**Background**
Soil-moisture and snow surveys are flown over farmland where no runway is near. Survey operators need a fixed-wing survey drone, together with a compressed-air rail launcher, that two people bring in a van and fly from the edge of a field. The aircraft carries a downward-looking L-band radiometer. About 40 sets are built a year.

**Goals**
- Carry 2.3 kg of instrument and supply it with 50 W; lighter instruments must fly without changing the aircraft's balance.
- Fly for 60 minutes at 18 m/s with the full instrument.
- Leave the launcher at 16 m/s, with no more than 15 g on the instrument.
- Stand turns and gusts of 4 g.
- Land on grass, stubble or snow, time after time.
- The launcher must not fire empty or let go while the aircraft is being loaded. Nobody stands beside it at the shot.

**Constraints**
- The radiometer is 112 mm wide, 210 long and 72 high, with four M4 threads in its underside at 96 by 170 mm. Its antenna, 84 by 210 by 30 mm, goes below it and needs a view down that radio waves pass.
- The van has a 12 bar compressor and a 12 V supply.
- For transport, no piece may be longer than 2.7 m. The launcher weighs at most 35 kg. Hand tools are allowed.
- Air from -10 to 40 °C, with full sun on the wings; dust and drizzle, IP42.
- Launch sites are on farm soil, not on rock or concrete.
- The maker has machining, sheet-metal, woodworking, composite, plastics-forming, moulding and printing shops, in house or nearby, and buys electronics, motors and pneumatics from the trade.

---

**An instrument that looks down, and a belly that lands**

I budget 8.9 kg at take-off, instrument included, and size the wing and the shot for 9.5 kg, or 93 N. The wing spans 3.0 m with a 250 mm chord that tapers outboard, about 0.70 m². At a lift coefficient of 1.2 it stalls near 13.5 m/s without flaps, and near 14.0 in air at 40 °C. So 16 m/s off the rail leaves little to spare: the stall speed has to be measured before release, and more flap set for the launch if it is higher.

The radiometer belongs in the nose, with nothing under it. A propeller on the nose is the simple choice, but a 356 mm one there reaches 178 mm below the axis, and the belly is only 101.5 mm below it: every landing would break it. I put the motor in a raised pod behind the wing, its axis 142 mm above the nose axis. The blade tips then pass 20 mm over the single low boom and stay 69 mm above the belly skid. The V-tail rises from the boom, out of the stubble.

The nose shell is ASA, 1.1 mm thick, because carbon would blind the antenna. Inside it, two plywood rings and four 6 mm carbon rods carry the instrument tray. The rods run beside the antenna, so its pattern has to be measured. Lighter instruments are made up with ballast on the front ring.

The fuselage is one piece of sintered PA12 with 1.5 mm walls. Boom socket, wing stub, frames and battery runners are printed with it. At 40 a year, tools for halves and a dozen bonded frames are not worth having.

**A wing that grows in the sun**

Laminated skins would be lighter, but 160 a year means a lot of laying up and curing. I vacuum-form them in ASA, 1.05 mm thick, and accept the weight. ASA grows by about 0.095 mm per metre and degree, so a 1.25 m skin shortens by 3.6 mm between 20 and -10 °C. The carbon spar is therefore glued at the root only and has 10 mm of room at its end in the tip. The ribs between root and tip, the stringers and the hinge battens are ASA too.

Spread evenly, the lift is 31 N per metre. At 4 g that is 140 N m at the centre, without relief from the wing's own weight. The 17.9 by 13 mm joiner has a section modulus of 406 mm³, so it sees 345 MPa. Where the joiner ends, 300 mm out, the 20 by 18 mm spar takes 89 N m on 270 mm³, or 330 MPa. Roll-wrapped carbon tube should stand that, but I proof-load the first wing.

Flaps, ailerons and ruddervators hinge on cloth laid between their formed halves. It also seals the gap, which pinned hinges would not. The flap is the heaviest to move: 1.2 times the 198 Pa of 18 m/s, on 0.029 m², at half its 52 mm chord, is 0.18 N m. Arm and horn are both 18 mm, so the servo feels the same. It gives 0.4 N m continuously and 0.8 at its peak. Ailerons and ruddervators are smaller in both area and chord and use the same servo.

**Power for an hour**

The pack holds 21.6 V × 17 Ah = 367 Wh. With 10% kept back, an hour leaves 330 W. Instrument and avionics take about 65 W. At 55% overall efficiency the propeller then delivers 146 W, or 8.1 N at 18 m/s. The aircraft must reach a lift-to-drag ratio of 11.5. The motor's 0.9 N m at 7,500 rpm is 707 W on the shaft, which leaves the climb well served. It draws 38 A for that, through a 60 A controller.

**Sixteen metres a second from a van-sized rail**

The carriage drives the aircraft over 1,641 mm. Reaching 16 m/s takes 78 m/s² on average. With about 11 kg moving, that is 860 N, plus 37 N for the slope. A 1.2 m stroke would fit the van more easily, but the same air curve scaled to it starts near 18 g.

A cylinder that pushes with a rod would be about 1.9 m long, and the carriage would run another 1.7 m ahead of it: 3.6 m in all, too long to pack in one piece. So the piston runs backward in a barrel under the rail and pulls the carriage forward by a rope over a pulley at the head. The rope is 3 mm steel, coated to 4, and the pulley is 60 mm across, measured to the rope's centre.

A 32 mm bore gives about 780 N at the mean pressure, which is too little. A 40 mm bore, less the rope's area, gives about 1,360 N at 11 bar and 1,090 N at the 8.8 bar to which the 13 litre tank falls. Without losses this would reach about 18.8 m/s, so valve, breather and slides may use up the difference.

Rail and legs are sawn from slotted aluminium profile, and the barrel from drawn cylinder profile. Yoke and collar are milled; plates are laser-cut. The cradle is 5 mm aluminium, cut and bent, with slots that open forward: when the carriage stops, the aircraft flies on. Its slides are acetal.

**Stopping the carriage and holding the ground**

The carriage weighs about 1.35 kg and arrives with 170 J, while the air still pushes. Shock absorbers that accept 5 m/s cannot meet it at 16, so 100 mm polyurethane buffers take the blow first. I estimate 120 J in each absorber, against its 150 J.

The rope pulls well below the aircraft's centre of mass, so the tail dips at the start. There are 37.5 mm between the tail fitting and the tail rail, and I expect it to touch; how hard has to be measured. A flat joiner stiffens that rail's joint.

Recoil goes down the rear leg into a spade that the crew treads in. The tank hangs from the head, where its weight helps most. Even so, the launcher's 27 kg hold only 467 N m about the spade against 445 at the start of an 11 bar shot. The yoke is therefore roped down to a ground anchor, through a 12 mm hole in its web; anchor and rope go in the box, and the crew draws the rope tight before it fills the tank. For the usual 1.5 times 445 N m they have to add 201 N m. The tank keeps the anchor 2.1 m from the spade, so the rope leans and passes the spade at 2.03 m: it has to hold 99 N, and the anchor has to be tried in loose soil. The model that follows leaves out anchor, rope and the air regulator, and lacks two changes named below, a larger spade and lips for the servo arms' slots; both hold up its release.

Two ball plungers hold the aircraft in the cradle with 70 N, and two more hold the carriage on the rail with 85 N. Weight adds about 30 N to each, against 45 N of propeller thrust. During loading a pin through rail and slides blocks the carriage; a lanyard draws it from a distance. A relay fires the valve only if a magnetic switch on the barrel feels the magnet in the aircraft's belly; an optical sensor would take a hand for an aircraft.

**Putting it together**

Ribs go on the spar, then into the lower skin with servo frames and surfaces; the upper skin closes the wing. Wing leads end in blind-mate plugs at the roots, and tail leads run inside the boom. The battery slides out on its tray once the nose, two plugs and the payload frame with its four thumb screws are off. In the field the wings slide onto the joiner and are held by one lock each. On the launcher, seven knobs free the legs and tail rail; a hose nut and four screws free the tank. The leads are first taken off the valve and the front leg.

**Check against the brief**

- Instrument, 2.3 kg and 50 W: the power is met. Even at 18 V it draws 2.8 A, on a branch fused at 4 A. At 15 g the 2.3 kg push with 338 N, or 0.75 MPa on the glue round the four rods; the frame is to be proof-loaded with that. The antenna's view is to be tested.
- Lighter instruments: ballast holes provided; balance to be tested with each.
- 60 minutes at 18 m/s: to be tested, also at -10 °C, where the pack gives less than its 367 Wh. If it falls short there, it must be warmed before the flight or enlarged.
- 16 m/s at exit: to be tested.
- 15 g: to be tested. With the 8.9 kg aircraft, 1,360 N of air at 11 bar and 45 N of propeller thrust on 10.25 kg are a steady 14.0 g; an aircraft 0.7 kg lighter would reach 15. At the relief valve's 12 bar it would be just over 15 g, so a regulator set to 11 bar goes in the box for the compressor's hose, and the crew lets a tank that the sun has warmed down to 11 bar before the shot. The jolts from valve and tail are to be tested.
- 4 g: to be tested by proof load.
- Repeated field landings: a renewable skid takes most of the wear; its life is to be tested. The nose shell ahead of it lies only 3.5 mm higher and will rub too: it must get a thicker belly or a deeper skid if stubble wears it through or cracks it in the cold.
- Safe loading, no empty shot: pin, plungers and magnetic switch provide for it; to be tested. The magnet lies 57 mm above the switch and should give it 1.2 mT, where 0.8 closes it. At the compass, 0.21 m away, it still gives about 27 µT, half the earth's field, which calibration has to take out. The switch's reach and the magnet's effect on the compass have to be tested. The firing box for the crew is not part of this design; until it and the length of its lead are settled, it isn't shown that nobody stands beside the shot.
- Farm soil: missed. The recoil of 1.3 kN on 153 cm² of spade is 85 kPa, which loose ground may not bear. The spade must be enlarged until it holds in tilled soil, and its 6 mm plate thickened if it goes deeper; a pull test has to give its size, and it will be harder to tread in.
- 2.7 m: met. Rail, barrel and head together are 2.43 m.
- 35 kg: to be weighed. The budget is 23 kg; my sum of the pieces is nearer 27, and anchor and rope add about 1.
- The van's air and 12 V: met. The tank is filled to 11 bar; relay and valve run on 12 V.
- Heat and cold: room is provided for the skins to grow and shrink; to be tested. The nose has no air inlet, so how hot the instrument's 50 W make it in the sun has to be worked out, and vents with gauze added if it needs them.
- IP42: missed. The cooling inlets are slots 4 mm high, so they and the air outlet under the motor are covered with gauze with 0.5 mm openings, closed round the motor's leads; the cooling has to be measured with it. The slots for the servo arms are open. They must get slit rubber lips, which have to be tried with a 1 mm wire and dripping water.

The weakest points are the hold against tipping, where weight alone leaves 5%, or nothing if the tank is filled to the relief valve's 12 bar or the launcher is made lighter, and the rest hangs on the anchor, the tail's touch on its rail, and the buffers, whose figures are only estimates. I would test these three first.

design.py (build123d, millimetres) builds the pieces and their assembly, and ends with product, the parts list, where each made piece names the folder of its shop programs. Its other words: bodies: what moves as one, the first standing still; joins: how the copies of a body hold; joints: a tree, each at 0 in the pose drawn; stops: copies that meet at the end of a range; loops: pins that close a linkage; couples: gears, screws, belts and cables; followers: pushed along until they touch; cables: drawn only; order: each copy with the way it comes from, and how far; show: about six seconds of the product at work; digs: goes into the ground; yearly: how many are made in a year; spec: the ratings, loads, sizes and flows of such a product; drives: what moves each axis; tools: tool points with their payload. Part 1 of 5:

FILE: design.py
"""Sizes are in the aircraft's frame: x to the right wing, y forward from the nose joint, z up from the nose's axis."""
from bisect import bisect
from functools import cache
from itertools import accumulate
from math import atan, atan2, copysign, cos, degrees, hypot, pi, radians, sin, sqrt, tan

from build123d import *


PITCH = 18  # of rail and aircraft, nose up, on a hard floor; with the spade trodden into the ground it is 20
BOND, LEAD_IN = 0.15, 0.6  # glue line; chamfer of bores and shaft ends
SEAT = 0.3  # play of bores and pockets in sintered pieces
CLEAR = {3: 3.4, 4: 4.5, 5: 5.5, 6: 6.6, 8: 8.5, 10: 10.5}  # holes that screws pass
TAP_DRILL = {5: 4.2, 6: 5, 8: 6.8, 10: 9, 12: 10.2, 14.29: 13, 25: 23.5, 26.44: 24.5}  # M5, M6, M8, M10x1, M12, 9/16-20, M25x1.5, G3/4
COARSE, LOCK_RUN_OUT = {3: 0.5, 6: 1}, 1.5  # pitches of the lock screws, and the plain shank under their heads
INSERT = {3: (4, 4), 4: (5, 6), 6: (7, 6)}  # heat-set inserts: hole, length
TAPPING_PILOT = 1.7  # for 2.2 mm thread-forming screws

# Wing, in its own frame: origin on the leading edge, chord along -y
WING_AT, INCIDENCE = (0, -55, 104), 2.5
ROOT_X, KINK_X, SKIN_END_X, TIP_X = 66, 654, 1314, 1500
ROOT_CHORD, TIP_CHORD, TIP_SWEEP, TIP_RAKE = 250, 185, 12, 17
WING_FOIL = (0.12, 0.02)  # thickness and camber, of the chord
EDGE_HALF = 1.2  # half the trailing edge's thickness
SKIN, SKIN_CORNER, SKIN_DRAFT = 1.05, 3, 4  # the formed skins end in a round, drafted wall at the hinge
CLOTH, CLOTH_LAP = 0.4, 10  # hinge cloth, laid between the skins and left dry in the gap
HINGE_GAP = 0.6  # from the hinge axis to the faces on either side
ROOT_GAP, ROOT_PLATE, SPIGOT = 0.2, 2, 12
SKIN_START_X = ROOT_X + ROOT_GAP + ROOT_PLATE
FLAP_X, FLAP_CHORD, FLAP_HORN_X, FLAP_RANGE = (88, 648), 52, 357, (0, 45)
AILERON_X, AILERON_CHORD, AILERON_HORN_X, AILERON_RANGE = (657, 1312), 36, 810, (-20, 15)
SPAR_Y, SPAR_Z, SPAR_D, SPAR_BORE, SPAR_LENGTH = -75, 4.4, 20, 18, 1265  # glued at the root only; ribs and tip slide on it as the skins warm and cool
SPAR_SLEEVE = 29  # in the tip, 10 deeper than the spar goes in
JOINER_D, JOINER_BORE, JOINER_LENGTH = 17.9, 13, 600
RIB, INNER_RIB_X, MIDDLE_RIB_X, OUTER_RIB_X = 2, (230, 430, 630), 870, 1090  # ribs and strips are of the skins' plastic, and grow with them
BATTEN, BATTEN_LENGTH = (4, 4.5), {"flap": 555, "aileron": 650}  # width and height; one lies on each side of a hinge, for its whole length
DOWEL_D, DOWEL_LENGTH = 3, 550  # inside the leading edge
SURFACE_EDGE = 0.7  # half the trailing edge of a control surface, whose skins run out flat on the cloth
STRINGER, STRINGER_Y = (550, 3, 6), (-50, -92, -132)  # keep the inner upper skin from buckling
PIN_Y, PIN_Z, PIN_D, PIN_LENGTH = -180, 3.5, 5, 40  # incidence pin
PIN_OUT, PIN_LEAD = 26, 2  # it finds its funnel before the tongue and the plug arrive
LOCK_X, LOCK_Y, LOCK_SEAT = 55, -38, 17
TONGUE_W, TONGUE_Z, TONGUE_PLAY, TONGUE_LEAD = 14, (-2, 6), 0.4, 1.5
WING_LOCK, LOCK_SINK = (22, 4, 6, 9), 1.8  # head diameter and height, thread and its length; its insert, under its seat
LOCK_PIN = (4.8, 26)  # the wing lock's plain end and its reach: through the tongue, and into the stub's floor
TONGUE_WEB = 2  # two webs lead the tongue's pull into the root rib's rim
LOCK_RING, LOCK_RING_SEAT = 1.5, (3.8, 1.2)  # an O-ring under each lock keeps it from shaking loose: its cord, and its seat over the thread
WING_PLUG_Y, WING_PLUG, PLUG_FLOAT = -112, (12, 22, 9), 0.8
PANELS, PANEL_RISE = (((848, 1225), (-80, -162)), ((885, 1215), (-115, -145))), 0.6  # raised panel on the outer wing, and the strip along it
PITOT_X, PITOT_Z, PITOT_FOOT, PITOT_TIP, PITOT_D = 505, -18, -36, 125, 6
PITOT_LEAD_Y, PITOT_SPIGOT = -48, 10

# Servos and linkages
SERVO = (10, 30, 26)  # thickness, length, height along the output
SERVO_OFFSET = 7  # output axis behind the case's middle
ARM_Z, ARM_T, ARM = 3, 2, 18  # arm's middle above the case, its thickness and radius
SERVO_AHEAD = 65  # output axis ahead of the hinge
HATCH_D, SERVO_SCREW_Y = 50, 19.5
SERVO_LUG, SERVO_LUG_AT = (6, 1.5), (9, 18.5)  # width and thickness of the two mounting lugs; their holes, from the case's middle
CLEVIS, ROD_LENGTH = (6, 20, 10), 40  # width, length, depth of the fork
HORN_PEG_Y, HORN_PEG_D, CLEVIS_HOLE = -19, 8, 2.05

# Tail, in a panel's frame: x along the panel from the boom's axis
BOOM_Z, BOOM_D, BOOM_BORE, BOOM_Y = -70, 28, 26, (-1140, -255)
DIHEDRAL, TAIL_FOIL, TAIL_WALL = 37, (0.09, 0), 1.1
TAIL_ROOT_X, TAIL_END_X, TAIL_TIP_X = 40, 401, 470
TAIL_TRAILING_Y, TAIL_ROOT_CHORD, TAIL_TIP_CHORD = -1243, 191, 139
RUDDER_X, RUDDER_CHORD, RUDDER_HORN_X, RUDDER_RANGE = (65, 400), 38, 81, (-25, 25)
TAIL_JOINER_Y, TAIL_JOINER_D, TAIL_JOINER_X = -1097, 8, (16, 196)
TAIL_PIN_Y, TAIL_WEB_Y = -1185, -1142
TAIL_LOCK_X, TAIL_LOCK_Y, TAIL_LOCK_SEAT, TAIL_LOCK = 30, -1072, 9, (13, 3, 3, 14)
TAIL_TONGUE = (16, 10, 5)
TAIL_PLUG_Y, TAIL_PLUG = -1168, (7, 11, 7)
TAIL_COVER, TAIL_LAP = (36, 48, 2), 6  # and the hinge cloth's lap in the panel
FITTING_D, FITTING_Y = 33, (-1245, -1046)

# Fuselage: y, half width, bottom, top, fullness above and below
NOSE_R, NOSE_LENGTH, NOSE_STRAIGHT, NOSE_WALL = 101.5, 632, 250, 1.1
BODY = [(0, NOSE_R, -NOSE_R, NOSE_R, 2, 2), (-65, NOSE_R, -NOSE_R, NOSE_R, 2, 2), (-130, 99, -101, 102, 2.2, 2.05), (-200, 82, -97, 101, 2.7, 2.3),
        (-260, 57, -93, 100, 3.4, 2.7), (-316, 37, -90, 100, 4, 3), (-333, 22, -90, 99, 4, 3), (-343, 6, -89, 97, 4, 3)]
# Pod: y, half width at the top and at the foot, bottom, top
POD = [(-160, 29, 45, 84, 112), (-200, 30, 45, 84, 129), (-240, 31, 43, 84, 141), (-280, 31, 39, 84, 151), (-320, 31, 35, 85, 159), (-360, 31, 32, 86, 165)]
POD_CORNER, POD_CROWN, WALL, FRAME_T = 5, 4, 1.5, 2.5
POD_BLEND = [(0.56, 2), (0.66, 7), (0.8, 11), (0.98, 11)]  # into the wing: share of the chord, radius
SPIGOT_R, SPIGOT_LENGTH = 100, 18
FRAME_Y = (-130, -222)
LUG_Z, LUG_D, LUGS = -58, 8, ((-85, 92), (-222, 76))  # y and half width between the cradle's cheeks
LUG_RAMP = (20, 6.5, 16)  # behind each lug, to steer the aircraft between the cheeks: length, rise, height
SKID_X, SKID_Y, SKID_Z, SKID_WEB = (27, 32), (-215, -6), -105, 1.2  # its two runners, and the sole between them
SOCKET_D, SOCKET_CONE, SOCKET_END_Y, BOOM_BOLT_Y, BOOM_BOLT_X = 34, (39, 31.5, 27), -353, -320, 17
BOOM_FRAME_Y, BOOM_FRAME_TOP, KEEL_T, KEEL_END_Y = -260, -40, 3, -310  # a frame and a keel tie the socket's inner end to the shell
BOOM_SLEEVE = (6, 4.2, 27.4)  # keeps the bolt from crushing the boom
HATCH_X, HATCH_Y, HATCH_FLOOR, HATCH_SCREW_X = 42, (-53, -15), 8, 36
NOSE_SCREW_Y, BULKHEAD_SCREW_R = 9, 86
PLY, BULKHEAD_T, BULKHEAD_Y = 3, 6, 14
BULKHEAD_HOLES = [(30, 66), (30, -66), (-30, -66)]  # to lighten it, and for the fingers
TRAY_Z, TRAY_HALF, SHELF_Z, SHELF_HALF = -48, 79, 28, 89
TRAY_TONGUE, SHELF_TONGUE = 30, 25  # half widths where they pass the rear frame
BATTERY, STRAP_Y, STRAP = (96, 112, 68), (-150, -195), (16, 1)
CLEAT, CLEAT_TENON = (90, 14), (20, 56)  # ahead of the battery: width and height; its tenons' width and pitch
LASER_Y, LASER_Z, LASER, LASER_SCREW = -45, -62, (40, 20, 30), (14, 5)  # its screws, from its middle and under its top
WINDOW, WINDOW_Z, LASER_WAY = (48, 28, 2), -96.5, (-82.7, -38)  # the last is where its lead passes the tray
ARMING_Y, ARMING = -55, (14, 16, 8)
SWITCH_Y, SWITCH, SWITCH_TIP, CHARGE_Y, CHARGE = -86, (20, 14, 2), 10, -22, (12, 14, 4.5)  # in the left side: hole, depth and panel of each
FEED_AT, PHASE_PLUG_Y = (-66, -47), -325  # the controller's plugs, in the shelf and in the pod
BOARD, BOARD_Y, BOARD_HOLES, STANDOFF = (100, 70, 1.6), -45, (92, 62), 10
BOARD_PLUGS = {"supply": (42, 12), "payload": (1, 29), "sensor": (-14.5, 29), "antenna": (-25.5, 29), "laser": (-36.5, 29),
               "autopilot": (0, -28), "wing": (27, -28), "tail": (44, -12)}
AUTOPILOT, AUTOPILOT_Y, DAMPER_T = (40, 67, 18), -140, 4
RADIO, RADIO_AT = (30, 50, 12), (44, -165)
CONTROLLER, CONTROLLER_Y = (32, 58, 13), -260
SENSOR, SENSOR_AT = (26, 24, 12), (-66, -14, -40.5)  # on a pad just inside the mouth, beside the battery's way
RECEIVER, RECEIVER_AT = (18, 40, 9), (-55, -150)
INLET_AT, GAUZE = (-165, 56), (36, 28, 0.5)  # the cooling inlets in each side; their gauze, with 0.5 mm openings
MAGNET, MAGNET_AT = (15, 8), (-31, -16, -91)  # in the belly, over the load sensor
ANTENNA, ANTENNA_Y = (48, 24, 10), -36.5
PAYLOAD_SOCKET_AT, PAYLOAD_TAB = (-30, 70), (26, 3)  # on the fuselage, in a notch of the bulkhead

# Motor and propeller
MOTOR_Z, MOTOR_D, MOTOR_LENGTH, MOTOR_CROSS, MOTOR_PLATE_T = 142, 42, 45, 25, 3
POD_SCREWS = [(x, z) for x in (-24.5, 24.5) for z in (93.5, 155.5)]
PROP_D, PROP_HUB, PROP_BORE, PROP_PITCH, PROP_LEAN, PROP_SEAT = 356, (20, 12), 6, 216, 9, 49
BLADE = [(7, 13, 8), (25, 20, 6.5), (50, 29, 5), (75, 32, 3.8), (100, 30, 3), (125, 25, 2.3), (150, 18, 1.7), (168, 11, 1.3), (178, 5, 1)]  # radius, chord, thickness

# Payload frame; its front ring bears in the nose shell
RING_Y, RING_R, RING_W, RING_FLAT, RING_SIDE = (120, 345), 96, 8, 80, 91
RODS, ROD_D = [(x, z) for x in (-66, 66) for z in (36, -54)], 6
DECK_Z, DECK_HALF = -26, 58
BALLAST_AT = (64, -39)  # M6 holes: a lighter instrument is made up with ballast on the front ring, so that the aircraft balances at 30% of its chord
RADIOMETER, RADIOMETER_HOLES, FEED_T = (112, 210, 72), (96, 170), 30

# Launcher: 25-series slotted profiles
CELL, SLOT, LIP, SLOT_ROOM, SLOT_DEPTH, CORE_HOLE = 25, 6.2, 2, 14, 7.4, 5
RAIL_TOP, RAIL_Y, TAIL_RAIL_Y = -124, (-326, 1915), (-1290, -346)
RAIL_MID, BARREL_Z = RAIL_TOP - CELL / 2, RAIL_TOP - 2 * CELL
BARREL_BORE, BARREL_Y, CAP_SCREW, GASKET_T, GASKET_GAP = 40, (RAIL_Y[0], 1874), 19.5, 1, 0.8  # stock cylinder profile
BARREL_GROOVE = (13, 3.5, 4.5)  # two in each side: from the middle, width, depth
BARREL_FLUTE = ((14, 0), (11.5, 5), (5, 2))  # in its top and its underside, round the bore: corners from the middle, and their depth
HEAD_CAP, REAR_CAP, CAP_SIDE_Z = 40, RAIL_Y[0] - TAIL_RAIL_Y[1], 11
AIR_PORT, GLAND_THREAD = (26.44, 1.814), (10, 1)  # G3/4, M10x1
AIR_PORT_DEPTH, GLAND_DEPTH, SIDE_THREAD, SLIDE_THREAD, PEDAL_DEPTH = 14, 8.5, 11.5, 13, 13  # lengths of tapped threads
CORE_THREAD, YOKE_THREAD, BLOCK_THREAD, PAD_THREAD, KNOB_THREAD = 22, 16, 8.5, 11.5, 12  # lengths of tapped threads
PLATE_T, YOKE_T, COLLAR_T, SINK = 6, 20, 30, 13.5  # the last is the countersink of an M6
CABLE_Z, CABLE_D, EYE_LENGTH, STUD_LENGTH = -114, 4, 38, 30
PULLEY_Y, PULLEY_W, PULLEY_RIM = 1972, 20, 3.5
PULLEY_R, PULLEY_Z = (CABLE_Z - BARREL_Z) / 2, (CABLE_Z + BARREL_Z) / 2
ROPE_GROOVE, HEAD_FRONT = 5, 48  # the groove's width; the head plates' reach past the pulley's axis
KEEPER_GAP, KEEPER_WALL, KEEPER_START = 0.8, 2.5, 30  # a hood over the pulley's rim, from so many degrees past its top
HEAD_BAR_D, HEAD_BARS = 16, ((-27, -45), (37, -26))  # between the head plates, from the pulley's axis; they carry keeper and hangers
BEARING, BEARING_RING, SPACER = (10, 26, 8), 15.1, (15, 10.2)  # ball bearings 6000
PISTON_D, PISTON_LENGTH, PISTON_Y, PISTON_SEAL = 39.6, 45, 1835, (30, 7)  # a lip seal's bore and width
COLLAR_Y, COLLAR_FOOT, COLLAR_HOOK, HEAD_RAIL_SCREW_Y = 1800, -227, 12, (1812, 1890)
SHOCK_X, SHOCK_Z, SHOCK_THREAD, SHOCK_BODY, SHOCK_ROD = 72, -118, (25, 1.5), 170, 70  # level with the cradle's deck
COLLAR_EAR, COLLAR_HALF, COLLAR_WAIST = 19, 37, -165  # round each shock absorber, clear of the passing nose; the collar's half width, below that height
YOKE_AT, LEG_LEAN, LEG_SPLAY, LEG_LENGTH, LEG_X, LEG_DROP = (0, 1828, -208), 14, 29, 1331, 38, 32
LEG_SET, LEG_KNOB, LEG_SEAT, YOKE_REACH = 34, 16, 8, 130  # along a leg: its top, its knob below that, the depth of its channel, the arm's end
REAR_LEG_FOOT, REAR_LEG_ANGLE, REAR_LEG_LENGTH = (0, -746, -368), 15, 556
REAR_LEG_SCREWS, REAR_LEG_KNOB, LEG_PLATE = (492, 516, 540), 576, (480, 590)
CAP_KNOB = 430  # along the rear leg: a knob draws it against the rear cap, so that it cannot fold
LEG_BLOCK, LEG_BLOCK_Y, LEG_BLOCK_SCREW_Y = 28, -170, (-200, -179)  # its height and its front; the leg butts against it
SPADE, SPADE_T, SPADE_LAND, SPADE_BEVEL = (160, 90, 135), 6, 1, 35  # width, and depth of its corners and its point
SPLICE_Y, SPLICE_KNOB_Y, SPLICE_END_Y = (-386, -356), -312, (-398, -296)
RAIL_JOINER, RAIL_JOINER_TIP = (60, CELL - 2 * LIP - 2 * BOND, 5), (6, 2)  # in the middle channel of both rails: reach into each, height, thickness; its lead-ins
CAP_NOTCH = (7, 23)  # for that joiner, in the rear cap's top: width, and depth to the middle of its round end
PEDAL_ALONG, PEDAL_BLOCK, PEDAL_THREAD, PEDAL = 190, (70, 50, 22), (14.29, 1.27), (90, 52, 18)  # 9/16-20 pedal spindles
CRADLE_T, CRADLE_BEND, CRADLE_Z, CRADLE_Y, CHEEK_TOP, CHEEK = 5, 6.5, -121, (-294, -52), -46, (26, 12)
CRADLE_WINDOW, CRADLE_WINDOW_Y = (48, 110, 12), -201  # lightens the deck, behind the bridge that carries the cable's bolt and the front cheeks
STRIKER, STRIKER_HEAD, STRIKER_HOLES = (20, 36, 15), 18, (-9, -28)  # its shank on the deck; its head, which bears on the deck's edge; its screws
PAD = (50, 100, 10)  # the long buffers that meet the shock absorbers: diameter, length and stud
BALL_PLUNGER_D = 12  # thread, M
BALL_PLUNGER_L = 22  # body length, without the nose
BALL_PLUNGER_NOSE = 8  # ball diameter
BALL_PLUNGER_S = 2.5  # stroke; the nose stands out as far
BALL_PLUNGER_SLOT = 2  # screwdriver slot's width; 0 with a hexagon socket
BALL_PLUNGER_HEX = 0  # hexagon socket across flats; 0 with a slot
BALL_PLUNGER_DEEP = 2.5  # depth of the slot or socket
DETENT_PITCH, DETENT_SET = 1.75, 0.3  # of the ball plungers' thread, and how far the seated lug presses their balls in
DETENT_BLOCK, DETENT_SCREW_Y = (18, 20), (-19, -7)  # width and height; its screws, from the lug
EYE_Y = CRADLE_Y[1] - 11  # the cable's bolt; its eye's shank lies just ahead of the deck
SLIDE, SLIDE_SCREW_PITCH, SLIDE_PLAY, SLIDE_TONGUE = (16, 240, 25), 100, 0.3, (4.5, 5.8)
SLIDE_RAMP = (8, 2.5)  # under each end of a slide, for the hold-back's ball: length and rise
HOLD_Y, HOLD_BLOCK, HOLD_SCREW_PITCH = -233, (18, 44, 20), 28  # on each side of the barrel, with a ball plunger that holds the cocked carriage back
HOLD_SEAT, HOLD_SEAT_FIT = (8, 6, 6), 7.8  # a hardened button in the slide: diameter, height and the mouth of its 90 degree cone; its hole
HOLD_SET = 0.6  # how far it presses the ball in, which is more than the slide's play
SAFETY_Y, SAFETY_PIN, SAFETY_HOLE, SAFETY_WAY, TONGUE_GAP = -151, (5.9, 100), 6.1, 7, 18  # through the rail and both cocked slides; its holes in each, and its way through their tongues
LOAD_SENSOR, LOAD_SENSOR_Y, LOAD_SENSOR_PITCH = (40, 20, 12), MAGNET_AT[1], 25  # on the barrel's left side, out of the tail's way; it feels the magnet in the loaded aircraft's belly
RELAY_BOX, BARREL_PAD = ((1470, 1750), 41), ((1100, 1185), 12)  # under the barrel: ends and depth
COVER_LUG, RELAY, RELAY_Y, RELAY_LEAD_X = (14, 3), (30, 60, 20), 1630, 8  # length and thickness of their screw lugs; the firing relay and its leads
CORD_GRIP = (11, 14, 2.5)  # on each thick lead of the relay box: hole, flanges and their thickness
TANK_D, TANK_LENGTH, TANK_TOP, TANK_LEAN = 160, 720, (0, 1851, -540), 32  # it hangs from the head and weighs it down; short enough to clear level ground with the spade trodden in
TANK_NECK, COCK_LENGTH, VALVE_LENGTH, FILL_PORT_AT = 8, 62, 104, (56, 14)
TANK_BLOCK_Y, TANK_BLOCK_T, TANK_SCREW_Y, HANGER_SCREW_Y = (30, 75), 20, (40, 61), (39, 66)  # on the tank's head, from its axis; its screws into the tank, and the hangers'
HANGER_T, HANGER_KNEE, HANGER_NECK = 5, 200, (46, -240)  # the knee's height along the tank's axis; width and height of the neck
HANGER_THREAD = 18  # in the tank's block
HANGER_SLOT, HANGER_SLOT_ENDS = 20, ((45, 170), (-375, -245))  # lightening slots: width; ends along the tank's axis below the knee, and heights above it
PIPE_D, PIPE_BORE, PIPE_BEND, ELBOW_DROP, ELBOW_REACH, ELBOW_ANGLE = 31, 19, 75, 16, 28, 45
UNION, UNION_TAIL = (32, 18, 10), (22, 24, 3)  # union nuts G3/4: flats, length, thread; the tail under them: neck, collar and its thickness
SENSOR_LEAD, FIRING_LEAD, FIRING_PLUG, FIRING_PLUG_AT, LEG_STRAP_AT = 3, 7, (14, 45), (520, 2140), 1175  # the plug lies on the ground


# ---------------------------------------------------------------- shapes that several pieces share

CUT, KEEP = Mode.SUBTRACT, Mode.INTERSECT
WING = Pos(WING_AT) * Rot(INCIDENCE, 0, 0)
TAIL = Pos(0, 0, BOOM_Z) * Rot(0, -DIHEDRAL, 0)


def about(middle, size):
    return middle - size / 2, middle + size / 2


def box(x, y, z):
    """A block between two values on each axis."""
    return Solid.make_box(*(abs(b - a) for a, b in (x, y, z)), Plane((min(x), min(y), min(z))))


def rod(d, start, end):
    """A cylinder from point to point."""
    way = Vector(end) - Vector(start)
    return Solid.make_cylinder(d / 2, way.length, Plane(start, z_dir=way))


def bore(d, mouth, end, lead=LEAD_IN):
    """A hole with a lead-in at its mouth."""
    way = Vector(end) - Vector(mouth)
    outline = Wire.make_polygon([(r, 0, z) for r, z in ((0, -0.5), (d / 2 + lead + 0.5, -0.5), (d / 2, lead), (d / 2, way.length), (0, way.length))])
    return Plane(mouth, z_dir=way) * Solid.revolve(Face(outline), 360, Axis.Z)


def prism(corners, way):
    """A flat outline drawn out along a vector."""
    return Solid.extrude(Face(Wire.make_polygon(corners)), way)


def frame(at, z, x=None):
    """The place whose z axis points along z."""
    return Plane(at, x_dir=x, z_dir=z).location


def spot(place, *point):
    return (place * Pos(*point)).position


def twin(place):
    """The same place on the left side."""
    plane = Plane(place)
    o, x, z = plane.origin, plane.x_dir, plane.z_dir
    return frame((-o.X, o.Y, o.Z), (-z.X, z.Y, z.Z), (x.X, -x.Y, -x.Z))


def both(*places):
    """Places on the right side, then their twins."""
    return [*places, *map(twin, places)]


def closed(edges, *corners):
    """An outline of edges, shut by straight lines through the corners."""
    path = [edges[-1] @ 1, *corners, edges[0] @ 0]
    return Wire([*edges, *(Edge.make_line(a, b) for a, b in zip(path, path[1:]))])


def wing_station(x):
    """Leading edge, chord and section of the wing."""
    out = max(x - KINK_X, 0) / (TIP_X - KINK_X)
    return x, -TIP_SWEEP * out, ROOT_CHORD + (TIP_CHORD - ROOT_CHORD) * out, WING_FOIL


def tail_station(x):
    chord = TAIL_ROOT_CHORD + (TAIL_TIP_CHORD - TAIL_ROOT_CHORD) * (x - TAIL_ROOT_X) / (TAIL_TIP_X - TAIL_ROOT_X)
    return x, TAIL_TRAILING_Y + chord, chord, TAIL_FOIL


def foil(station, s, side, inset=0.0):
    """The point of a NACA four-digit section at s of its chord, on the upper (1) or lower (-1) side, inset from the surface."""
    x, leading, chord, (thick, camber) = station

    def surface(u):
        half = 5 * thick * (0.2969 * sqrt(u) - 0.126 * u - 0.3516 * u**2 + 0.2843 * u**3 - 0.1036 * u**4)
        mean = camber * (1 - ((u - 0.4) / (0.4 if u < 0.4 else 0.6)) ** 2)
        return Vector(x, leading - u * chord, (mean + side * half) * chord + side * EDGE_HALF * u)

    along = (surface(s + 1e-9) - surface(s)).normalized()
    return surface(s) - Vector(0, along.Z, -along.Y) * side * inset


def share(station, y):
    """How far back on the chord y lies."""
    return (station[1] - y) / station[2]


def foil_curve(station, first, last, side, inset):
    steps = [(sqrt(first) + (sqrt(last) - sqrt(first)) * k / 16) ** 2 for k in range(17)]
    return Edge.make_spline([foil(station, s, side, inset) for s in steps], parameters=list(range(17)))


def foil_section(station, inset=0.0, rear=None):
    """The whole section, cut off at y = rear."""
    last = 1 if rear is None else share(station, rear)
    points = [foil(station, last * (k / 14) ** 2, 1 if k < 0 else -1, inset) for k in range(-14, 15)]
    return closed([Edge.make_spline(points, parameters=list(range(29)))])


def foil_body(station_at, xs, inset=0.0, rear=lambda x: None):
    return Solid.make_loft([foil_section(station_at(x), inset, rear(x)) for x in xs], ruled=True)


def hinge_y(x):
    """The hinge line of flap and aileron."""
    _, leading, chord, _ = wing_station(x)
    return leading - chord + (AILERON_CHORD if x >= KINK_X else FLAP_CHORD)


def skin_section(x, side, inset, foot, shift=0.0):
    """One skin's section, from the leading edge over the corner of the rear wall down to the foot."""
    station, wall, lean = wing_station(x), hinge_y(x) + HINGE_GAP, radians(SKIN_DRAFT)
    s = share(station, wall)
    for _ in range(6):
        centre = foil(station, s, side, SKIN_CORNER)
        s += (centre.Y - wall - abs(centre.Z) * tan(lean) - SKIN_CORNER / cos(lean)) / station[2]
    curve, r = foil_curve(station, 2e-4, s, side, inset), SKIN_CORNER - inset
    start, end = curve @ 1, centre + Vector(0, -cos(lean), side * sin(lean)) * r
    corner = Edge.make_three_point_arc(start, centre + (start + end - centre * 2).normalized() * r, end)
    rear, front = (Vector(x, p.Y + way * (side * p.Z - foot) * tan(lean), side * foot) for p, way in ((end, -1), (curve @ 0, 1)))
    return closed([curve, corner], rear, front).translate((shift, 0, 0))


def skin_body(side, inset=0.0, foot=CLOTH / 2, past=0.0):
    """What one wing skin encloses, with the raised panel of the upper one."""
    stations = ((SKIN_START_X - past, 0), (FLAP_X[1] + 1, 0.5 * inset), (KINK_X, 0.5 * inset), (SKIN_END_X + past, 0))
    solid = Solid.make_loft([skin_section(x, side, inset, foot, shift) for x, shift in stations], ruled=True)
    if side > 0:
        solid += [solid.translate((0, 0, step * PANEL_RISE)) & box((x[0] + inset / 2, x[1] - inset / 2), (y[0] - inset / 2, y[1] + inset / 2), (4, 30))
                  for step, (x, y) in enumerate(PANELS, 1)]
    return solid


def smooth(rows, y):
    """The row at y, on curves that pass through the rows without overshoot."""
    steps = [b[0] - a[0] for a, b in zip(rows, rows[1:])]
    rates = [[(v - u) / h for u, v in zip(a, b)] for a, b, h in zip(rows, rows[1:], steps)]
    slopes = [rates[0], *([2 * p * q / (p + q) if p * q > 0 else 0 for p, q in zip(a, b)] for a, b in zip(rates, rates[1:])), rates[-1]]
    k = min(max(sum(row[0] > y for row in rows) - 1, 0), len(steps) - 1)
    h = steps[k]
    t = (y - rows[k][0]) / h
    return [(1 + 2 * t) * (1 - t) ** 2 * a + t * (1 - t) ** 2 * h * p + t * t * (3 - 2 * t) * b + t * t * (t - 1) * h * q
            for a, b, p, q in zip(rows[k], rows[k + 1], slopes[k], slopes[k + 1])]


def spread(points, count):
    """So many points at even steps along a finely drawn line."""
    run = [0, *accumulate((b - a).length for a, b in zip(points, points[1:]))]
    places = [(bisect(run, s := run[-1] * k / count) - 1, s) for k in range(count)]
    return [points[i] + (points[i + 1] - points[i]) * ((s - run[i]) / (run[i + 1] - run[i])) for i, s in places]


def body_section(y, inset=0.0):
    _, half, bottom, top, above, below = smooth(BODY, y)
    half -= inset * hypot(1, smooth(BODY, y - 0.5)[1] - smooth(BODY, y + 0.5)[1])
    fine = []
    for k in range(721):
        across, up = sin(k * pi / 360), -cos(k * pi / 360)
        high, power = (top - inset, above) if up > 0 else (-bottom - inset, below)
        fine.append(Vector(half * copysign(abs(across) ** (2 / power), across), y, high * copysign(abs(up) ** (2 / power), up)))
    return Wire([Edge.make_spline(spread(fine, 36), periodic=True, parameters=list(range(37)))])


@cache
def body_solid(inset=0.0):
    front, rear = (1, BODY[-1][0] + 3) if inset else (0, BODY[-1][0])
    plan = [Vector(smooth(BODY, y)[1], y) for y in (front + (rear - front) * k / 400 for k in range(401))]
    return Solid.make_loft([body_section(p.Y, inset) for p in [*spread(plan, 22), plan[-1]]])


def pod_section(row, inset=0.0, shift=0.0):
    y, upper, lower, bottom, top = row
    crown = Edge.make_three_point_arc(*((x, y + shift, z - inset) for x, z in ((upper - inset, top - POD_CROWN), (0, top), (inset - upper, top - POD_CROWN))))
    face = Face(closed([crown], *(Vector(x, y + shift, bottom + inset) for x in (inset - lower, lower - inset))))
    return face.fillet_2d(POD_CORNER - inset, face.vertices()).outer_wire()


def pod_solid(inset=0.0):
    return Solid.make_loft([pod_section(row, inset, (-0.5 if k else -2) * bool(inset)) for k, row in enumerate(POD)])


def pod_blend():
    """The hollow curve from the pod's sides into the wing."""
    sections = []
    for s, r in POD_BLEND:
        _, y, z = spot(WING, *foil(wing_station(0), s, 1))
        _, upper, lower, bottom, top = smooth(POD, y)
        foot, head = (lower + (upper - lower) * (z + up - bottom) / (top - POD_CROWN - bottom) for up in (0, r))
        right = [(foot + r, z - 0.6), (foot + 0.22 * r, z + 0.28 * r), (head - 0.8, z + r)]
        sides = [Edge.make_three_point_arc(*((sx * x, y, up) for x, up in right[::sx])) for sx in (1, -1)]
        sections.append(closed([sides[0], Edge.make_line(sides[0] @ 1, sides[1] @ 0), sides[1]]))
    return Solid.make_loft(sections)


def nose_solid(inset=0.0, rear=0.0, turn=180):
    """Half the nose, above z = 0, or all of it."""
    shoulder = Vector(NOSE_R - inset, NOSE_STRAIGHT)
    ogive = Edge.make_ellipse(NOSE_LENGTH - NOSE_STRAIGHT - inset, NOSE_R - inset, Plane((0, NOSE_STRAIGHT, 0), x_dir=(0, 1, 0), z_dir=(0, 0, -1)), 0, 90)
    outline = closed([ogive], Vector(shoulder.X, rear), Vector(0, rear))
    return Solid.revolve(Face(outline), turn, Axis((0, 0, 0), (0, -1, 0)))


# Hinge frames: origin on the hinge at the horn, x outboard along it, y forward
AILERON_SWEEP = degrees(atan((hinge_y(SKIN_END_X) - hinge_y(KINK_X)) / (SKIN_END_X - KINK_X)))
RUDDER_HINGE_Y = TAIL_TRAILING_Y + RUDDER_CHORD
HINGE = {"flap": Pos(FLAP_HORN_X, hinge_y(FLAP_HORN_X), 0),
         "aileron": Pos(AILERON_HORN_X, hinge_y(AILERON_HORN_X), 0) * Rot(0, 0, AILERON_SWEEP),
         "ruddervator": Pos(RUDDER_HORN_X, RUDDER_HINGE_Y, 0)}
# Each surface: its station, span, chord, range (trailing edge down is positive) and the side of its horn
SURFACE = {"flap": (wing_station, FLAP_X, FLAP_CHORD, FLAP_RANGE, -1),
           "aileron": (wing_station, AILERON_X, AILERON_CHORD, AILERON_RANGE, -1),
           "ruddervator": (tail_station, RUDDER_X, RUDDER_CHORD, RUDDER_RANGE, 1)}


def surface_span(kind):
    return tuple(x - HINGE[kind].position.X for x in SURFACE[kind][1])


def surface_height(kind, side, y):
    """Half thickness of a control surface at y behind its hinge."""
    station_at, span, chord, *_ = SURFACE[kind]
    station = station_at(sum(span) / 2)
    at_hinge = side * foil(station, 1 - chord / station[2], side).Z
    return at_hinge + (SURFACE_EDGE - at_hinge) * -y / chord


def nose_lean(kind, side):
    """The nose of each half is bevelled for the throw to its side; in radians."""
    up, down = SURFACE[kind][3]
    return radians(max(-up if side > 0 else down, SKIN_DRAFT))


def surface_body(kind, side, inset=0.0):
    """What one formed half of a control surface encloses; it runs on under the cloth and past the trailing edge, where it is trimmed."""
    (start, end), chord, lean, draft = surface_span(kind), SURFACE[kind][2], nose_lean(kind, side), radians(SKIN_DRAFT)
    foot, roof, rear = -3, 15, -chord - 4
    slope = (surface_height(kind, side, 0) - SURFACE_EDGE) / chord
    high = surface_height(kind, side, 0) - inset * hypot(1, slope)
    nose = CLOTH / 2 * tan(lean) - HINGE_GAP - inset / cos(lean)
    crest = (nose - high * tan(lean)) / (1 + slope * tan(lean))
    section = [(nose - foot * tan(lean), foot), (crest, high + slope * crest), (rear, high + slope * rear), (rear - 1, foot)]
    ends = [(x + sx * (inset + z * tan(draft)), z) for x, sx in ((start, 1), (end, -1)) for z in (foot, roof)[::sx]]
    solid = prism([(start - 1, y, side * z) for y, z in section], (end - start + 2, 0, 0)) & prism([(x, 10, side * z) for x, z in ends], (0, rear - 20, 0))
    top = max(solid.faces(), key=lambda face: side * face.normal_at().Z)
    return solid.fillet(SKIN_CORNER - inset, top.edges().sort_by(Axis.Y)[1:])


def servo_seat(kind):
    """Middle of a servo's lower face, in its panel's frame."""
    place = HINGE[kind] * Pos(-ARM_Z - SERVO[2] / 2, SERVO_AHEAD + SERVO_OFFSET, 0)
    if kind == "ruddervator":
        return place * Pos(0, 0, -SERVO[0] / 2)
    station = wing_station(place.position.X)
    front, rear = (foil(station, share(station, place.position.Y + dy), -1, SKIN + BOND) for dy in (31, -31))
    return place * Pos(0, 0, (front.Z + rear.Z) / 2 + 0.05) * Rot(degrees(atan2(front.Z - rear.Z, front.Y - rear.Y)), 0, 0)


# ---------------------------------------------------------------- fuselage and nose

NOSE_SCREWS = [Rot(0, 45 + 90 * k, 0) * Pos(0, NOSE_SCREW_Y, 0) for k in range(4)]
BULKHEAD_SCREWS = [(BULKHEAD_SCREW_R * cos(k * pi / 2), BULKHEAD_SCREW_R * sin(k * pi / 2)) for k in range(4)]
BULKHEAD_FACE = BULKHEAD_Y + BULKHEAD_T
STOP_Y = FRAME_Y[1] + FRAME_T / 2  # battery, tray and shelf bear here at launch
BATTERY_Y = STOP_Y + BATTERY[1] / 2
POD_END_Y = POD[-1][0]
LASER_POSTS = [(sx * LASER_SCREW[0], LASER_Y - LASER[1] / 2, LASER_Z - LASER_SCREW[1]) for sx in (1, -1)]


def tray_way(half, mouth, end, lead, flare):
    """The slot in which the battery tray slides, with a funnel at its mouth."""
    side = [(mouth + 1, flare), (mouth, flare), (mouth - lead, 0), (end, 0)]
    corners = [*((y, TRAY_Z + PLY + 0.2 + out) for y, out in side), *((y, TRAY_Z - 0.2 - out) for y, out in side[::-1])]
    return prism([(-half, y, z) for y, z in corners], (2 * half, 0, 0))


def tray_runners():
    """From the mouth to the ring; the left one carries the current sensor's pad"""
    mouth, lead, flare, lip = BULKHEAD_Y - 2, 18, 3, 2
    x, y, z = SENSOR_AT
    with BuildPart() as runners:
        add([Pos(0, 0, up) * tray_way(NOSE_R, mouth - 1, FRAME_Y[0], lead, flare) for up in (-lip, lip)])
        add(box(about(0, 2 * (TRAY_HALF - 4)), (20, -140), (-60, -30)), mode=CUT)
        add(box((-NOSE_R, x + SENSOR[0] / 2 + 1), about(y, SENSOR[1] + 2), (z - 2.5, z)))
        add(tray_way(TRAY_HALF + 4, mouth, FRAME_Y[0] - 5, lead, flare), mode=CUT)
        add(box((LASER_WAY[0] - 2.5, LASER_WAY[0] + 2.5), about(LASER_WAY[1], 12), (-60, -30)), mode=CUT)
        add(body_solid(WALL / 2).translate((0, -2, 0)) + rod(2 * SPIGOT_R - 3, (0, -4, 0), (0, mouth, 0)), mode=KEEP)
    return runners.part


def lug_ramps():
    long, rise, high = LUG_RAMP
    plan = [(0.5, 5), (0.5, -7), (0.5 + rise, -7 - long), (36, -14 - long), (36, 5)]
    return [prism([(sx * (half - inward), y + along, LUG_Z - high / 2) for inward, along in plan], (0, 0, high)) for y, half in LUGS for sx in (1, -1)]


def fuselage_frames():
    """A ring under the joiner and a plate behind the battery, notched for tray and shelf"""
    ring, plate = (Solid.extrude(Face(body_section(y, WALL / 2)), (0, FRAME_T, 0)).translate((0, -FRAME_T / 2, 0)) for y in FRAME_Y)
    through, play = (-250, -100), 0.2
    tray, shelf = ((z - play, z + PLY + play) for z in (TRAY_Z, SHELF_Z))
    opening = Solid.extrude(Face(body_section(FRAME_Y[0], 13)), (0, 10, 0)).translate((0, -5, 0))
    return [ring.cut(opening, box(about(0, 2 * (TRAY_HALF + play)), through, tray), box(about(0, 2 * (SHELF_HALF + play)), through, shelf)),
            plate.cut(tray_way(TRAY_TONGUE + 1, STOP_Y, through[0], 2, 1.5), box(about(0, 2 * (SHELF_TONGUE + play)), through, shelf),
                      box((-21, 21), through, (SHELF_Z, 82)), box((-36, 36), through, (-32, 14)), box((-16, 16), through, (-88, -68)))]


def nose_spigot():
    """The shell slides over it; bosses for the shell's and the bulkhead's screws, and a tab for the payload's socket."""
    inner, (tab_x, tab_z), (wide, thick) = SPIGOT_R - 2.8, PAYLOAD_SOCKET_AT, PAYLOAD_TAB
    with BuildPart() as spigot:
        add([rod(2 * SPIGOT_R, (0, 0, 0), (0, SPIGOT_LENGTH, 0)), rod(2 * SPIGOT_R + 1.4, (0, -3, 0), (0, 0, 0))])
        chamfer(spigot.edges().group_by(Axis.Y)[-1], 0.8)
        add(rod(2 * inner, (0, -4, 0), (0, 20, 0)), mode=CUT)
        add([place * rod(9, (0, 0, inner - 4), (0, 0, inner + 1)) for place in NOSE_SCREWS])
        add([Rot(0, 90 * k, 0) * (rod(11, (0, 3, BULKHEAD_SCREW_R), (0, BULKHEAD_Y, BULKHEAD_SCREW_R)) + box((-5.5, 5.5), (3, BULKHEAD_Y), (BULKHEAD_SCREW_R, inner + 1))) for k in range(4)])
        add(box(about(tab_x, wide), (SPIGOT_LENGTH - thick, SPIGOT_LENGTH), (tab_z - wide / 2, SPIGOT_R)) & rod(2 * inner + 2, (0, 0, 0), (0, SPIGOT_LENGTH, 0)))
        add(rod(16 + SEAT, (tab_x, 0, tab_z), (tab_x, SPIGOT_LENGTH, tab_z)), mode=CUT)  # GX16
        add([place * rod(INSERT[3][0], (0, 0, inner - 5), (0, 0, NOSE_R)) for place in NOSE_SCREWS], mode=CUT)
        add([rod(INSERT[4][0], (x, 2, z), (x, BULKHEAD_Y, z)) for x, z in BULKHEAD_SCREWS], mode=CUT)
    return spigot.part


def boom_socket():
    root, mouth, long = SOCKET_CONE
    with BuildPart() as socket:
        add(rod(SOCKET_D, (0, BOOM_Y[1] + 3, BOOM_Z), (0, SOCKET_END_Y + long, BOOM_Z)))
        add(Solid.make_cone(mouth / 2, root / 2, long, Plane((0, SOCKET_END_Y, BOOM_Z), z_dir=(0, 1, 0))))
        add([box(about(0, 2 * NOSE_R), about(BOOM_FRAME_Y, FRAME_T), (-NOSE_R, BOOM_FRAME_TOP)) & body_solid(WALL / 2),
             box(about(0, KEEL_T), (BOOM_FRAME_Y, KEEL_END_Y), (-NOSE_R, BOOM_Z)) & body_solid(WALL / 2)])
        add(rod(11, (-BOOM_BOLT_X - 6, BOOM_BOLT_Y, BOOM_Z), (BOOM_BOLT_X + 6, BOOM_BOLT_Y, BOOM_Z)))
    return socket.part


def lock_holes(lock, at):
    """Room for a lock's head, its O-ring, its insert and its thread."""
    head, _, thread, length = lock
    holes = ((head + 1, -8), (thread + LOCK_RING_SEAT[0], LOCK_RING_SEAT[1]), (INSERT[thread][0], LOCK_SINK + INSERT[thread][1]), (CLEAR[thread], length + 3))
    return [Pos(at) * rod(d, (0, 0, 0), (0, 0, -deep)) for d, deep in holes]


def lock_tongue(x, y, z, lock_at, pin):
    """Its tip is at x[0]."""
    with BuildPart() as tongue:
        add(box(x, y, z))
        chamfer(tongue.edges().group_by(Axis.X)[0], TONGUE_LEAD)
        add(bore(pin + 2 * SEAT, (*lock_at, z[1]), (*lock_at, z[0] - 1)), mode=CUT)
    return tongue.part


def wing_stub():
    """The wing's middle, hollow, with the joiner's sleeve and the bosses for locks, plugs and pins."""
    deep, wide, high = WING_PLUG
    with BuildPart() as stub:
        add(foil_body(wing_station, (-ROOT_X, ROOT_X)))
        add(box((-48, 48), (-150, -14), (-30, 0.5)))
        add([rod(WING_LOCK[0] - 1, (x, LOCK_Y, 9), (x, LOCK_Y, LOCK_SEAT)) for x in (-LOCK_X, LOCK_X)])
    with BuildPart() as room:
        add(foil_body(wing_station, (3 - ROOT_X, ROOT_X - 3), WALL, lambda x: -222))
        add(box((-70, 70), (5, HATCH_Y[0] - 3), (-20, 30)), mode=CUT)
        add(box((-42, 42), (-148, -16), (-34, 3)))
    bosses = [rod(JOINER_D + 4, (1 - ROOT_X, SPAR_Y, SPAR_Z), (ROOT_X - 1, SPAR_Y, SPAR_Z))]
    pockets = [rod(JOINER_D + SEAT, (-70, SPAR_Y, SPAR_Z), (70, SPAR_Y, SPAR_Z)),
               box(about(0, 2 * HATCH_X + 0.6), (HATCH_Y[0] - 0.3, HATCH_Y[1] + 0.3), (HATCH_FLOOR, 30)), box((-30, 30), (HATCH_Y[0] + 3, HATCH_Y[1] - 3), (0, 10))]
    for sx in (1, -1):
        bosses += [box((sx * (ROOT_X - deep), sx * (ROOT_X - 1)), about(WING_PLUG_Y, wide + 4), about(SPAR_Z, high + 4)),
                   rod(PIN_D + 4, (sx * (ROOT_X - PIN_OUT), PIN_Y, PIN_Z), (sx * (ROOT_X - 1), PIN_Y, PIN_Z))]
        pockets += [box((sx * (LOCK_X - 9), sx * 70), about(LOCK_Y, TONGUE_W + 2 * TONGUE_PLAY), (TONGUE_Z[0] - TONGUE_PLAY, TONGUE_Z[1] + TONGUE_PLAY)),
                    *lock_holes(WING_LOCK, (sx * LOCK_X, LOCK_Y, LOCK_SEAT)),
                    bore(LOCK_PIN[0] + SEAT, (sx * LOCK_X, LOCK_Y, TONGUE_Z[0] - TONGUE_PLAY), (sx * LOCK_X, LOCK_Y, LOCK_SEAT - LOCK_PIN[1] - 3)),
                    box((sx * (ROOT_X - deep - 1), sx * 70), about(WING_PLUG_Y, wide + SEAT), about(SPAR_Z, high + SEAT)),
                    bore(PIN_D + SEAT, (sx * ROOT_X, PIN_Y, PIN_Z), (sx * (ROOT_X - PIN_OUT - 1), PIN_Y, PIN_Z), PIN_LEAD),
                    rod(TAPPING_PILOT, (sx * HATCH_SCREW_X, sum(HATCH_Y) / 2, 0), (sx * HATCH_SCREW_X, sum(HATCH_Y) / 2, 10))]
    return WING * stub.part, WING * room.part, [WING * boss for boss in bosses], [WING * pocket for pocket in pockets]

def make_fuselage():
    stub, stub_room, bosses, pockets = wing_stub()
    inside = rod(2 * NOSE_R - WALL, (0, -5, 0), (0, -80, 0))
    bosses += [nose_spigot(), boom_socket(), *fuselage_frames(), tray_runners(),
               *(rod(13, (0.5 - half, y, LUG_Z), (half - 0.5, y, LUG_Z)) for y, half in LUGS),
               *(rod(13, (x, POD_END_Y, z), (x, POD_END_Y + 7, z)) & pod_solid(WALL / 2) for x, z in POD_SCREWS),
               box(about(0, WINDOW[0] + 6), about(LASER_Y, WINDOW[1] + 6), (-105, WINDOW_Z + 2)) & inside,
               *(box(about(x, 8), (y - 8, y), (WINDOW_Z + 1, LASER_Z)) for x, y, _ in LASER_POSTS),
               *(rod(hole + 7, (-NOSE_R, y, 0), (CHARGE[2] - NOSE_R, y, 0)) for y, (hole, _, _) in ((SWITCH_Y, SWITCH), (CHARGE_Y, CHARGE))),
               box((-105, ARMING[0] - NOSE_R), about(ARMING_Y, ARMING[1] + 5), about(0, ARMING[2] + 5)) & inside,
               rod(MAGNET[0] + 4, (*MAGNET_AT[:2], -NOSE_R), (*MAGNET_AT[:2], MAGNET_AT[2] + 6)) & inside]
    pockets += [*(rod(LUG_D + SEAT, (-100, y, LUG_Z), (100, y, LUG_Z)) for y, _ in LUGS),
                bore(BOOM_D + SEAT, (0, SOCKET_END_Y, BOOM_Z), (0, BOOM_Y[1], BOOM_Z)), rod(BOOM_BORE - 3, (0, BOOM_Y[1] + 4, BOOM_Z), (0, -300, BOOM_Z)),
                *(rod(d, (a, BOOM_BOLT_Y, BOOM_Z), (b, BOOM_BOLT_Y, BOOM_Z)) for d, a, b in ((8.5, BOOM_BOLT_X, 40), (CLEAR[4], 0, 20), (INSERT[4][0], -40, 0))),
                *(rod(INSERT[3][0], (x, POD_END_Y - 1, z), (x, POD_END_Y + 8, z)) for x, z in POD_SCREWS),
                box(about(0, WINDOW[0] - 10), about(LASER_Y, WINDOW[1] - 10), (-105, -90)),
                box(about(0, WINDOW[0] + SEAT), about(LASER_Y, WINDOW[1] + SEAT), (-105, WINDOW_Z)),  # the laser's window goes in from outside, against a ledge
                *(rod(INSERT[3][0], (x, y, z), (x, y - 9, z)) for x, y, z in LASER_POSTS),
                *(rod(hole + SEAT / 2, (-105, y, 0), (-90, y, 0)) for y, (hole, _, _) in ((SWITCH_Y, SWITCH), (CHARGE_Y, CHARGE))),
                rod(SWITCH[0] + 3, (SWITCH[2] - NOSE_R, SWITCH_Y, 0), (-90, SWITCH_Y, 0)),
                rod(MAGNET[0] + SEAT, MAGNET_AT, (*MAGNET_AT[:2], MAGNET_AT[2] + 7)),
                box((-105, -80), about(ARMING_Y, ARMING[1] + SEAT), about(0, ARMING[2] + SEAT))]  # arming socket
    with BuildPart() as fuselage:
        add([body_solid(), stub, pod_solid(), pod_blend(), *lug_ramps()], clean=False)
        add([body_solid(WALL), stub_room, pod_solid(WALL)], mode=CUT, clean=False)
        add(bosses, clean=False)
        add(pockets, mode=CUT, clean=False)
        with BuildSketch(Plane.YZ):  # cooling inlets under the wing, with gauze behind them
            with Locations(INLET_AT):
                with GridLocations(0, 8, 1, 3):
                    SlotOverall(26, 4)
        extrude(amount=NOSE_R, both=True, mode=CUT, clean=False)
    return fuselage.part


def make_belly_skid():
    """Takes the landing and is renewed when worn; its prow turns snow and mud from the laser's window."""
    (inner, outer), (rear, front) = SKID_X, SKID_Y
    plan = [(outer, rear), (outer, front - 24), (0, front), (-outer, front - 24), (-outer, rear)]
    between = [(inner, rear - 1), (inner, front - 26), (0, front - 7), (-inner, front - 26), (-inner, rear - 1)]
    with BuildPart() as skid:
        with BuildSketch(Plane.YZ):
            Polygon((front, -85), (rear, -85), (rear, SKID_Z + 7), (FRAME_Y[0] - 10, SKID_Z), (front - 14, SKID_Z), (front, SKID_Z + 1.5), align=None)
        extrude(amount=outer, both=True)
        with BuildSketch(Plane.XY.offset(SKID_Z)):
            Polygon(*plan, align=None)
        extrude(amount=25, mode=KEEP)
        add(prism([(x, y, SKID_Z) for x, y in between], (0, 0, 25)) - body_solid().translate((0, 0, -BOND - SKID_WEB)), mode=CUT)
        add(body_solid().translate((0, 0, -BOND)), mode=CUT)
        with BuildSketch(Plane.XY.offset(SKID_Z)):
            with Locations((0, LASER_Y)):
                RectangleRounded(WINDOW[0] - 6, WINDOW[1] - 6, 4)
        extrude(amount=25, mode=CUT)
    return skid.part


def make_antenna_hatch():
    with BuildPart() as hatch:
        add(foil_body(wing_station, (-HATCH_X, HATCH_X)))
        add(box((-50, 50), HATCH_Y, (HATCH_FLOOR, 30)), mode=KEEP)
        add(box((-28, 28), (HATCH_Y[0] + 3, HATCH_Y[1] - 8), (0, HATCH_FLOOR + 3)), mode=CUT)
        with Locations(*[(x, sum(HATCH_Y) / 2, HATCH_FLOOR + 2) for x in (-HATCH_SCREW_X, HATCH_SCREW_X)]):
            Cylinder(1.25, 10, mode=CUT)
            Cylinder(2.6, 12, align=(Align.CENTER, Align.CENTER, Align.MIN), mode=CUT)
    return hatch.part


def make_nose_shell():
    """One half: a formed shell needs a seam along its widest line"""
    with BuildPart() as shell:
        add(nose_solid(0, ROOT_GAP))
        add(nose_solid(NOSE_WALL, -1), mode=CUT)
        add(box((-110, 110), (-5, NOSE_LENGTH + 5), (-5, BOND / 2)), mode=CUT)
        for place in (NOSE_SCREWS[0], NOSE_SCREWS[3]):
            add(place * rod(CLEAR[3], (0, 0, 95), (0, 0, 105)), mode=CUT)
    return shell.part


SEAM_STRIP, SEAM_BOW = (10, NOSE_STRAIGHT - SPIGOT_LENGTH - 12, 1), 5


def make_seam_strip():
    with BuildPart() as strip:
        with BuildSketch():
            RectangleRounded(*SEAM_STRIP[:2], 2)
        extrude(amount=SEAM_STRIP[2])
    return strip.part


def make_seam_bow():
    """Backs the seam round the ogive, where the strips end"""
    along, across = NOSE_LENGTH - NOSE_STRAIGHT, NOSE_R
    turns = [radians(89 * k / 24) for k in range(-24, 25)]
    with BuildPart() as bow:
        with BuildSketch():
            with BuildLine():
                outside, inside = ([((across - inset) * sin(t), NOSE_STRAIGHT + (along - inset) * cos(t)) for t in turns]
                                   for inset in (NOSE_WALL + BOND, NOSE_WALL + BOND + SEAM_BOW))
                for points in (outside, inside):
                    for k in range(0, len(turns) - 1, 2):
                        ThreePointArc(*points[k:k + 3])
                Line(outside[0], inside[0])
                Line(outside[-1], inside[-1])
            make_face()
        extrude(amount=SEAM_BOW / 2, both=True)
    return bow.part


def make_bulkhead():
    """Sketched as seen from behind: x across, y up."""
    with BuildPart() as bulkhead:
        with BuildSketch():
            Circle(SPIGOT_R - 4)
            with BuildSketch(mode=CUT) as windows:
                Rectangle(108, 88)
                for lean in (39, -39):
                    Rectangle(160, 10, rotation=lean, mode=CUT)
                fillet(windows.vertices(), 4)
            with Locations(*BULKHEAD_SCREWS):
                Circle(CLEAR[4] / 2, mode=CUT)
            with Locations(*RODS):
                Circle((ROD_D + BOND) / 2, mode=CUT)
            with Locations(*BULKHEAD_HOLES):
                Circle(14, mode=CUT)
            with Locations(PAYLOAD_SOCKET_AT):
                with Locations((0, 20)):
                    RectangleRounded(PAYLOAD_TAB[0] + 2, PAYLOAD_TAB[0] + 42, 1, mode=CUT)
        extrude(amount=BULKHEAD_T)
    return bulkhead.part


def make_payload_ring():
    with BuildPart() as ring:
        with BuildSketch():
            Circle(RING_R)
            with Locations((0, RING_FLAT - 100)):
                Rectangle(2 * RING_SIDE, 200, mode=KEEP)
            with BuildSketch(mode=CUT) as opening:
                Circle(RING_R - RING_W)
                with Locations((0, RING_FLAT - RING_W - 100)):
                    Rectangle(2 * (RING_SIDE - RING_W), 200, mode=KEEP)
                with Locations((0, DECK_Z + PLY)):
                    Rectangle(200, 15, align=(Align.CENTER, Align.MAX), mode=CUT)
                with Locations(*[(x + copysign(20, x), z) for x, z in RODS]):
                    SlotCenterToCenter(40, 16, mode=CUT)
                for sx in (1, -1):  # webs take the launch load from the tray's tenons straight to the lower rods
                    Polygon(*[(sx * x, z) for x, z in ((24, DECK_Z), (62, -61), (100, -61), (100, DECK_Z))][::sx], align=None, mode=CUT)
            with Locations(BALLAST_AT, (-BALLAST_AT[0], BALLAST_AT[1])):
                Circle(CLEAR[6] / 2, mode=CUT)
            with Locations(*RODS):
                Circle((ROD_D + BOND) / 2, mode=CUT)
            with Locations((0, DECK_Z + PLY)):
                with GridLocations(70, 0, 2, 1):
                    Rectangle(24 + BOND, 2 * PLY + BOND, mode=CUT)
        extrude(amount=BULKHEAD_T)
    return ring.part


DECK_Y = (RING_Y[0] + BULKHEAD_T + RING_Y[1]) / 2


def make_instrument_tray():
    length = RING_Y[1] - RING_Y[0] - BULKHEAD_T
    with BuildPart() as tray:
        with BuildSketch():
            Rectangle(2 * DECK_HALF, length)
            with GridLocations(70, 0, 2, 1):
                Rectangle(24, length + 2 * BULKHEAD_T)
            with GridLocations(*RADIOMETER_HOLES, 2, 2):
                Circle(CLEAR[4] / 2, mode=CUT)
            with GridLocations(0, 96, 1, 2):
                RectangleRounded(50, 70, 10, mode=CUT)
        extrude(amount=PLY)
    return tray.part


def tray_outline(half, shoulder, tongue, rear):
    right = [(half, BULKHEAD_Y - 0.3), (half, FRAME_Y[0] - 8), (shoulder, STOP_Y), (tongue, STOP_Y), (tongue, rear)]
    return [*((-x, y) for x, y in right), *right[::-1]]


CLEAT_Y = BATTERY_Y + (BATTERY[1] + BULKHEAD_T) / 2 + BOND


def make_battery_tray():
    """A sled: it is drawn out with the battery on it, and no lead passes through it."""
    with BuildPart() as tray:
        with BuildSketch():
            Polygon(*tray_outline(TRAY_HALF, 58, TRAY_TONGUE, STOP_Y - 10), align=None)
            with Locations(*[(sx * (BATTERY[0] + STRAP[1] + 1) / 2, y) for sx in (-1, 1) for y in STRAP_Y]):
                Rectangle(STRAP[1] + 2, STRAP[0] + 2, mode=CUT)
            with Locations((0, CLEAT_Y)):
                with GridLocations(CLEAT_TENON[1], 0, 2, 1):
                    Rectangle(CLEAT_TENON[0] + BOND, BULKHEAD_T + BOND, mode=CUT)
            with Locations((0, -42)):
                RectangleRounded(110, 80, 12, mode=CUT)  # for the hand
            with Locations((0, -170)):
                RectangleRounded(50, 60, 10, mode=CUT)
        extrude(amount=PLY)
    return tray.part


def make_battery_cleat():
    """Stops the battery in a belly landing. Origin on the tray's top."""
    with BuildPart() as cleat:
        with BuildSketch():
            Rectangle(*CLEAT, align=(Align.CENTER, Align.MIN))
            with GridLocations(CLEAT_TENON[1], 0, 2, 1):
                Rectangle(CLEAT_TENON[0], PLY, align=(Align.CENTER, Align.MAX))
        extrude(amount=BULKHEAD_T / 2, both=True)
    return cleat.part


def make_avionics_shelf():
    with BuildPart() as shelf:
        with BuildSketch():
            Polygon(*tray_outline(SHELF_HALF, 50, SHELF_TONGUE, CONTROLLER_Y - 33), align=None)
            with Locations((0, BOARD_Y)):
                with GridLocations(*BOARD_HOLES, 2, 2):
                    Circle(CLEAR[3] / 2, mode=CUT)
                RectangleRounded(70, 46, 10, mode=CUT)
            for at, long in (((69, -55), 100), ((-69, -86), 36), ((-69, 0), 56)):
                with Locations(at):
                    RectangleRounded(22, long, 6, mode=CUT)
            with Locations(FEED_AT):
                Rectangle(ARMING[2] + BOND, ARMING[1] + BOND, mode=CUT)
        extrude(amount=PLY)
    return shelf.part


def make_damper():
    with BuildPart() as damper:
        with BuildSketch():
            RectangleRounded(*AUTOPILOT[:2], 3)
            RectangleRounded(AUTOPILOT[0] - 20, AUTOPILOT[1] - 20, 3, mode=CUT)
        extrude(amount=DAMPER_T)
    return damper.part


def make_laser_window():
    with BuildPart() as window:
        with BuildSketch():
            RectangleRounded(*WINDOW[:2], 3)
        extrude(amount=WINDOW[2])
    return window.part


def make_power_board():
    with BuildPart() as board:
        with BuildSketch():
            Rectangle(*BOARD[:2])
            with GridLocations(*BOARD_HOLES, 2, 2):
                Circle(1.6, mode=CUT)
        extrude(amount=BOARD[2])
    return board.part


MOTOR_SCREWS = [(MOTOR_CROSS / 2 * cos(k * pi / 2), MOTOR_CROSS / 2 * sin(k * pi / 2)) for k in range(4)]
MOTOR_VENT, MOTOR_VENT_Z = (44, 11), 108


def make_motor_plate():
    """Origin on the motor's axis: x across, y up."""
    _, upper, lower, bottom, top = POD[-1]
    with BuildPart() as plate:
        with BuildSketch() as outline:
            with BuildLine():
                crown = ThreePointArc(*[(x, z - MOTOR_Z) for x, z in ((upper, top - POD_CROWN), (0, top), (-upper, top - POD_CROWN))])
                Polyline(crown @ 1, (-lower, bottom - MOTOR_Z), (lower, bottom - MOTOR_Z), crown @ 0)
            make_face()
            fillet(outline.vertices(), POD_CORNER)
            Circle(6, mode=CUT)
            with Locations(*MOTOR_SCREWS, *[(x, z - MOTOR_Z) for x, z in POD_SCREWS]):
                Circle(CLEAR[3] / 2, mode=CUT)
            with Locations((0, MOTOR_VENT_Z - MOTOR_Z)):
                SlotOverall(*MOTOR_VENT, mode=CUT)
            with Locations((0, MOTOR_VENT_Z - MOTOR_Z - 13)):
                SlotOverall(32, 7, mode=CUT)
        extrude(amount=MOTOR_PLATE_T)
    return plate.part


def make_launch_lug(half):
    with BuildPart() as lug:
        Cylinder(LUG_D / 2, 2 * half)
    return lug.part
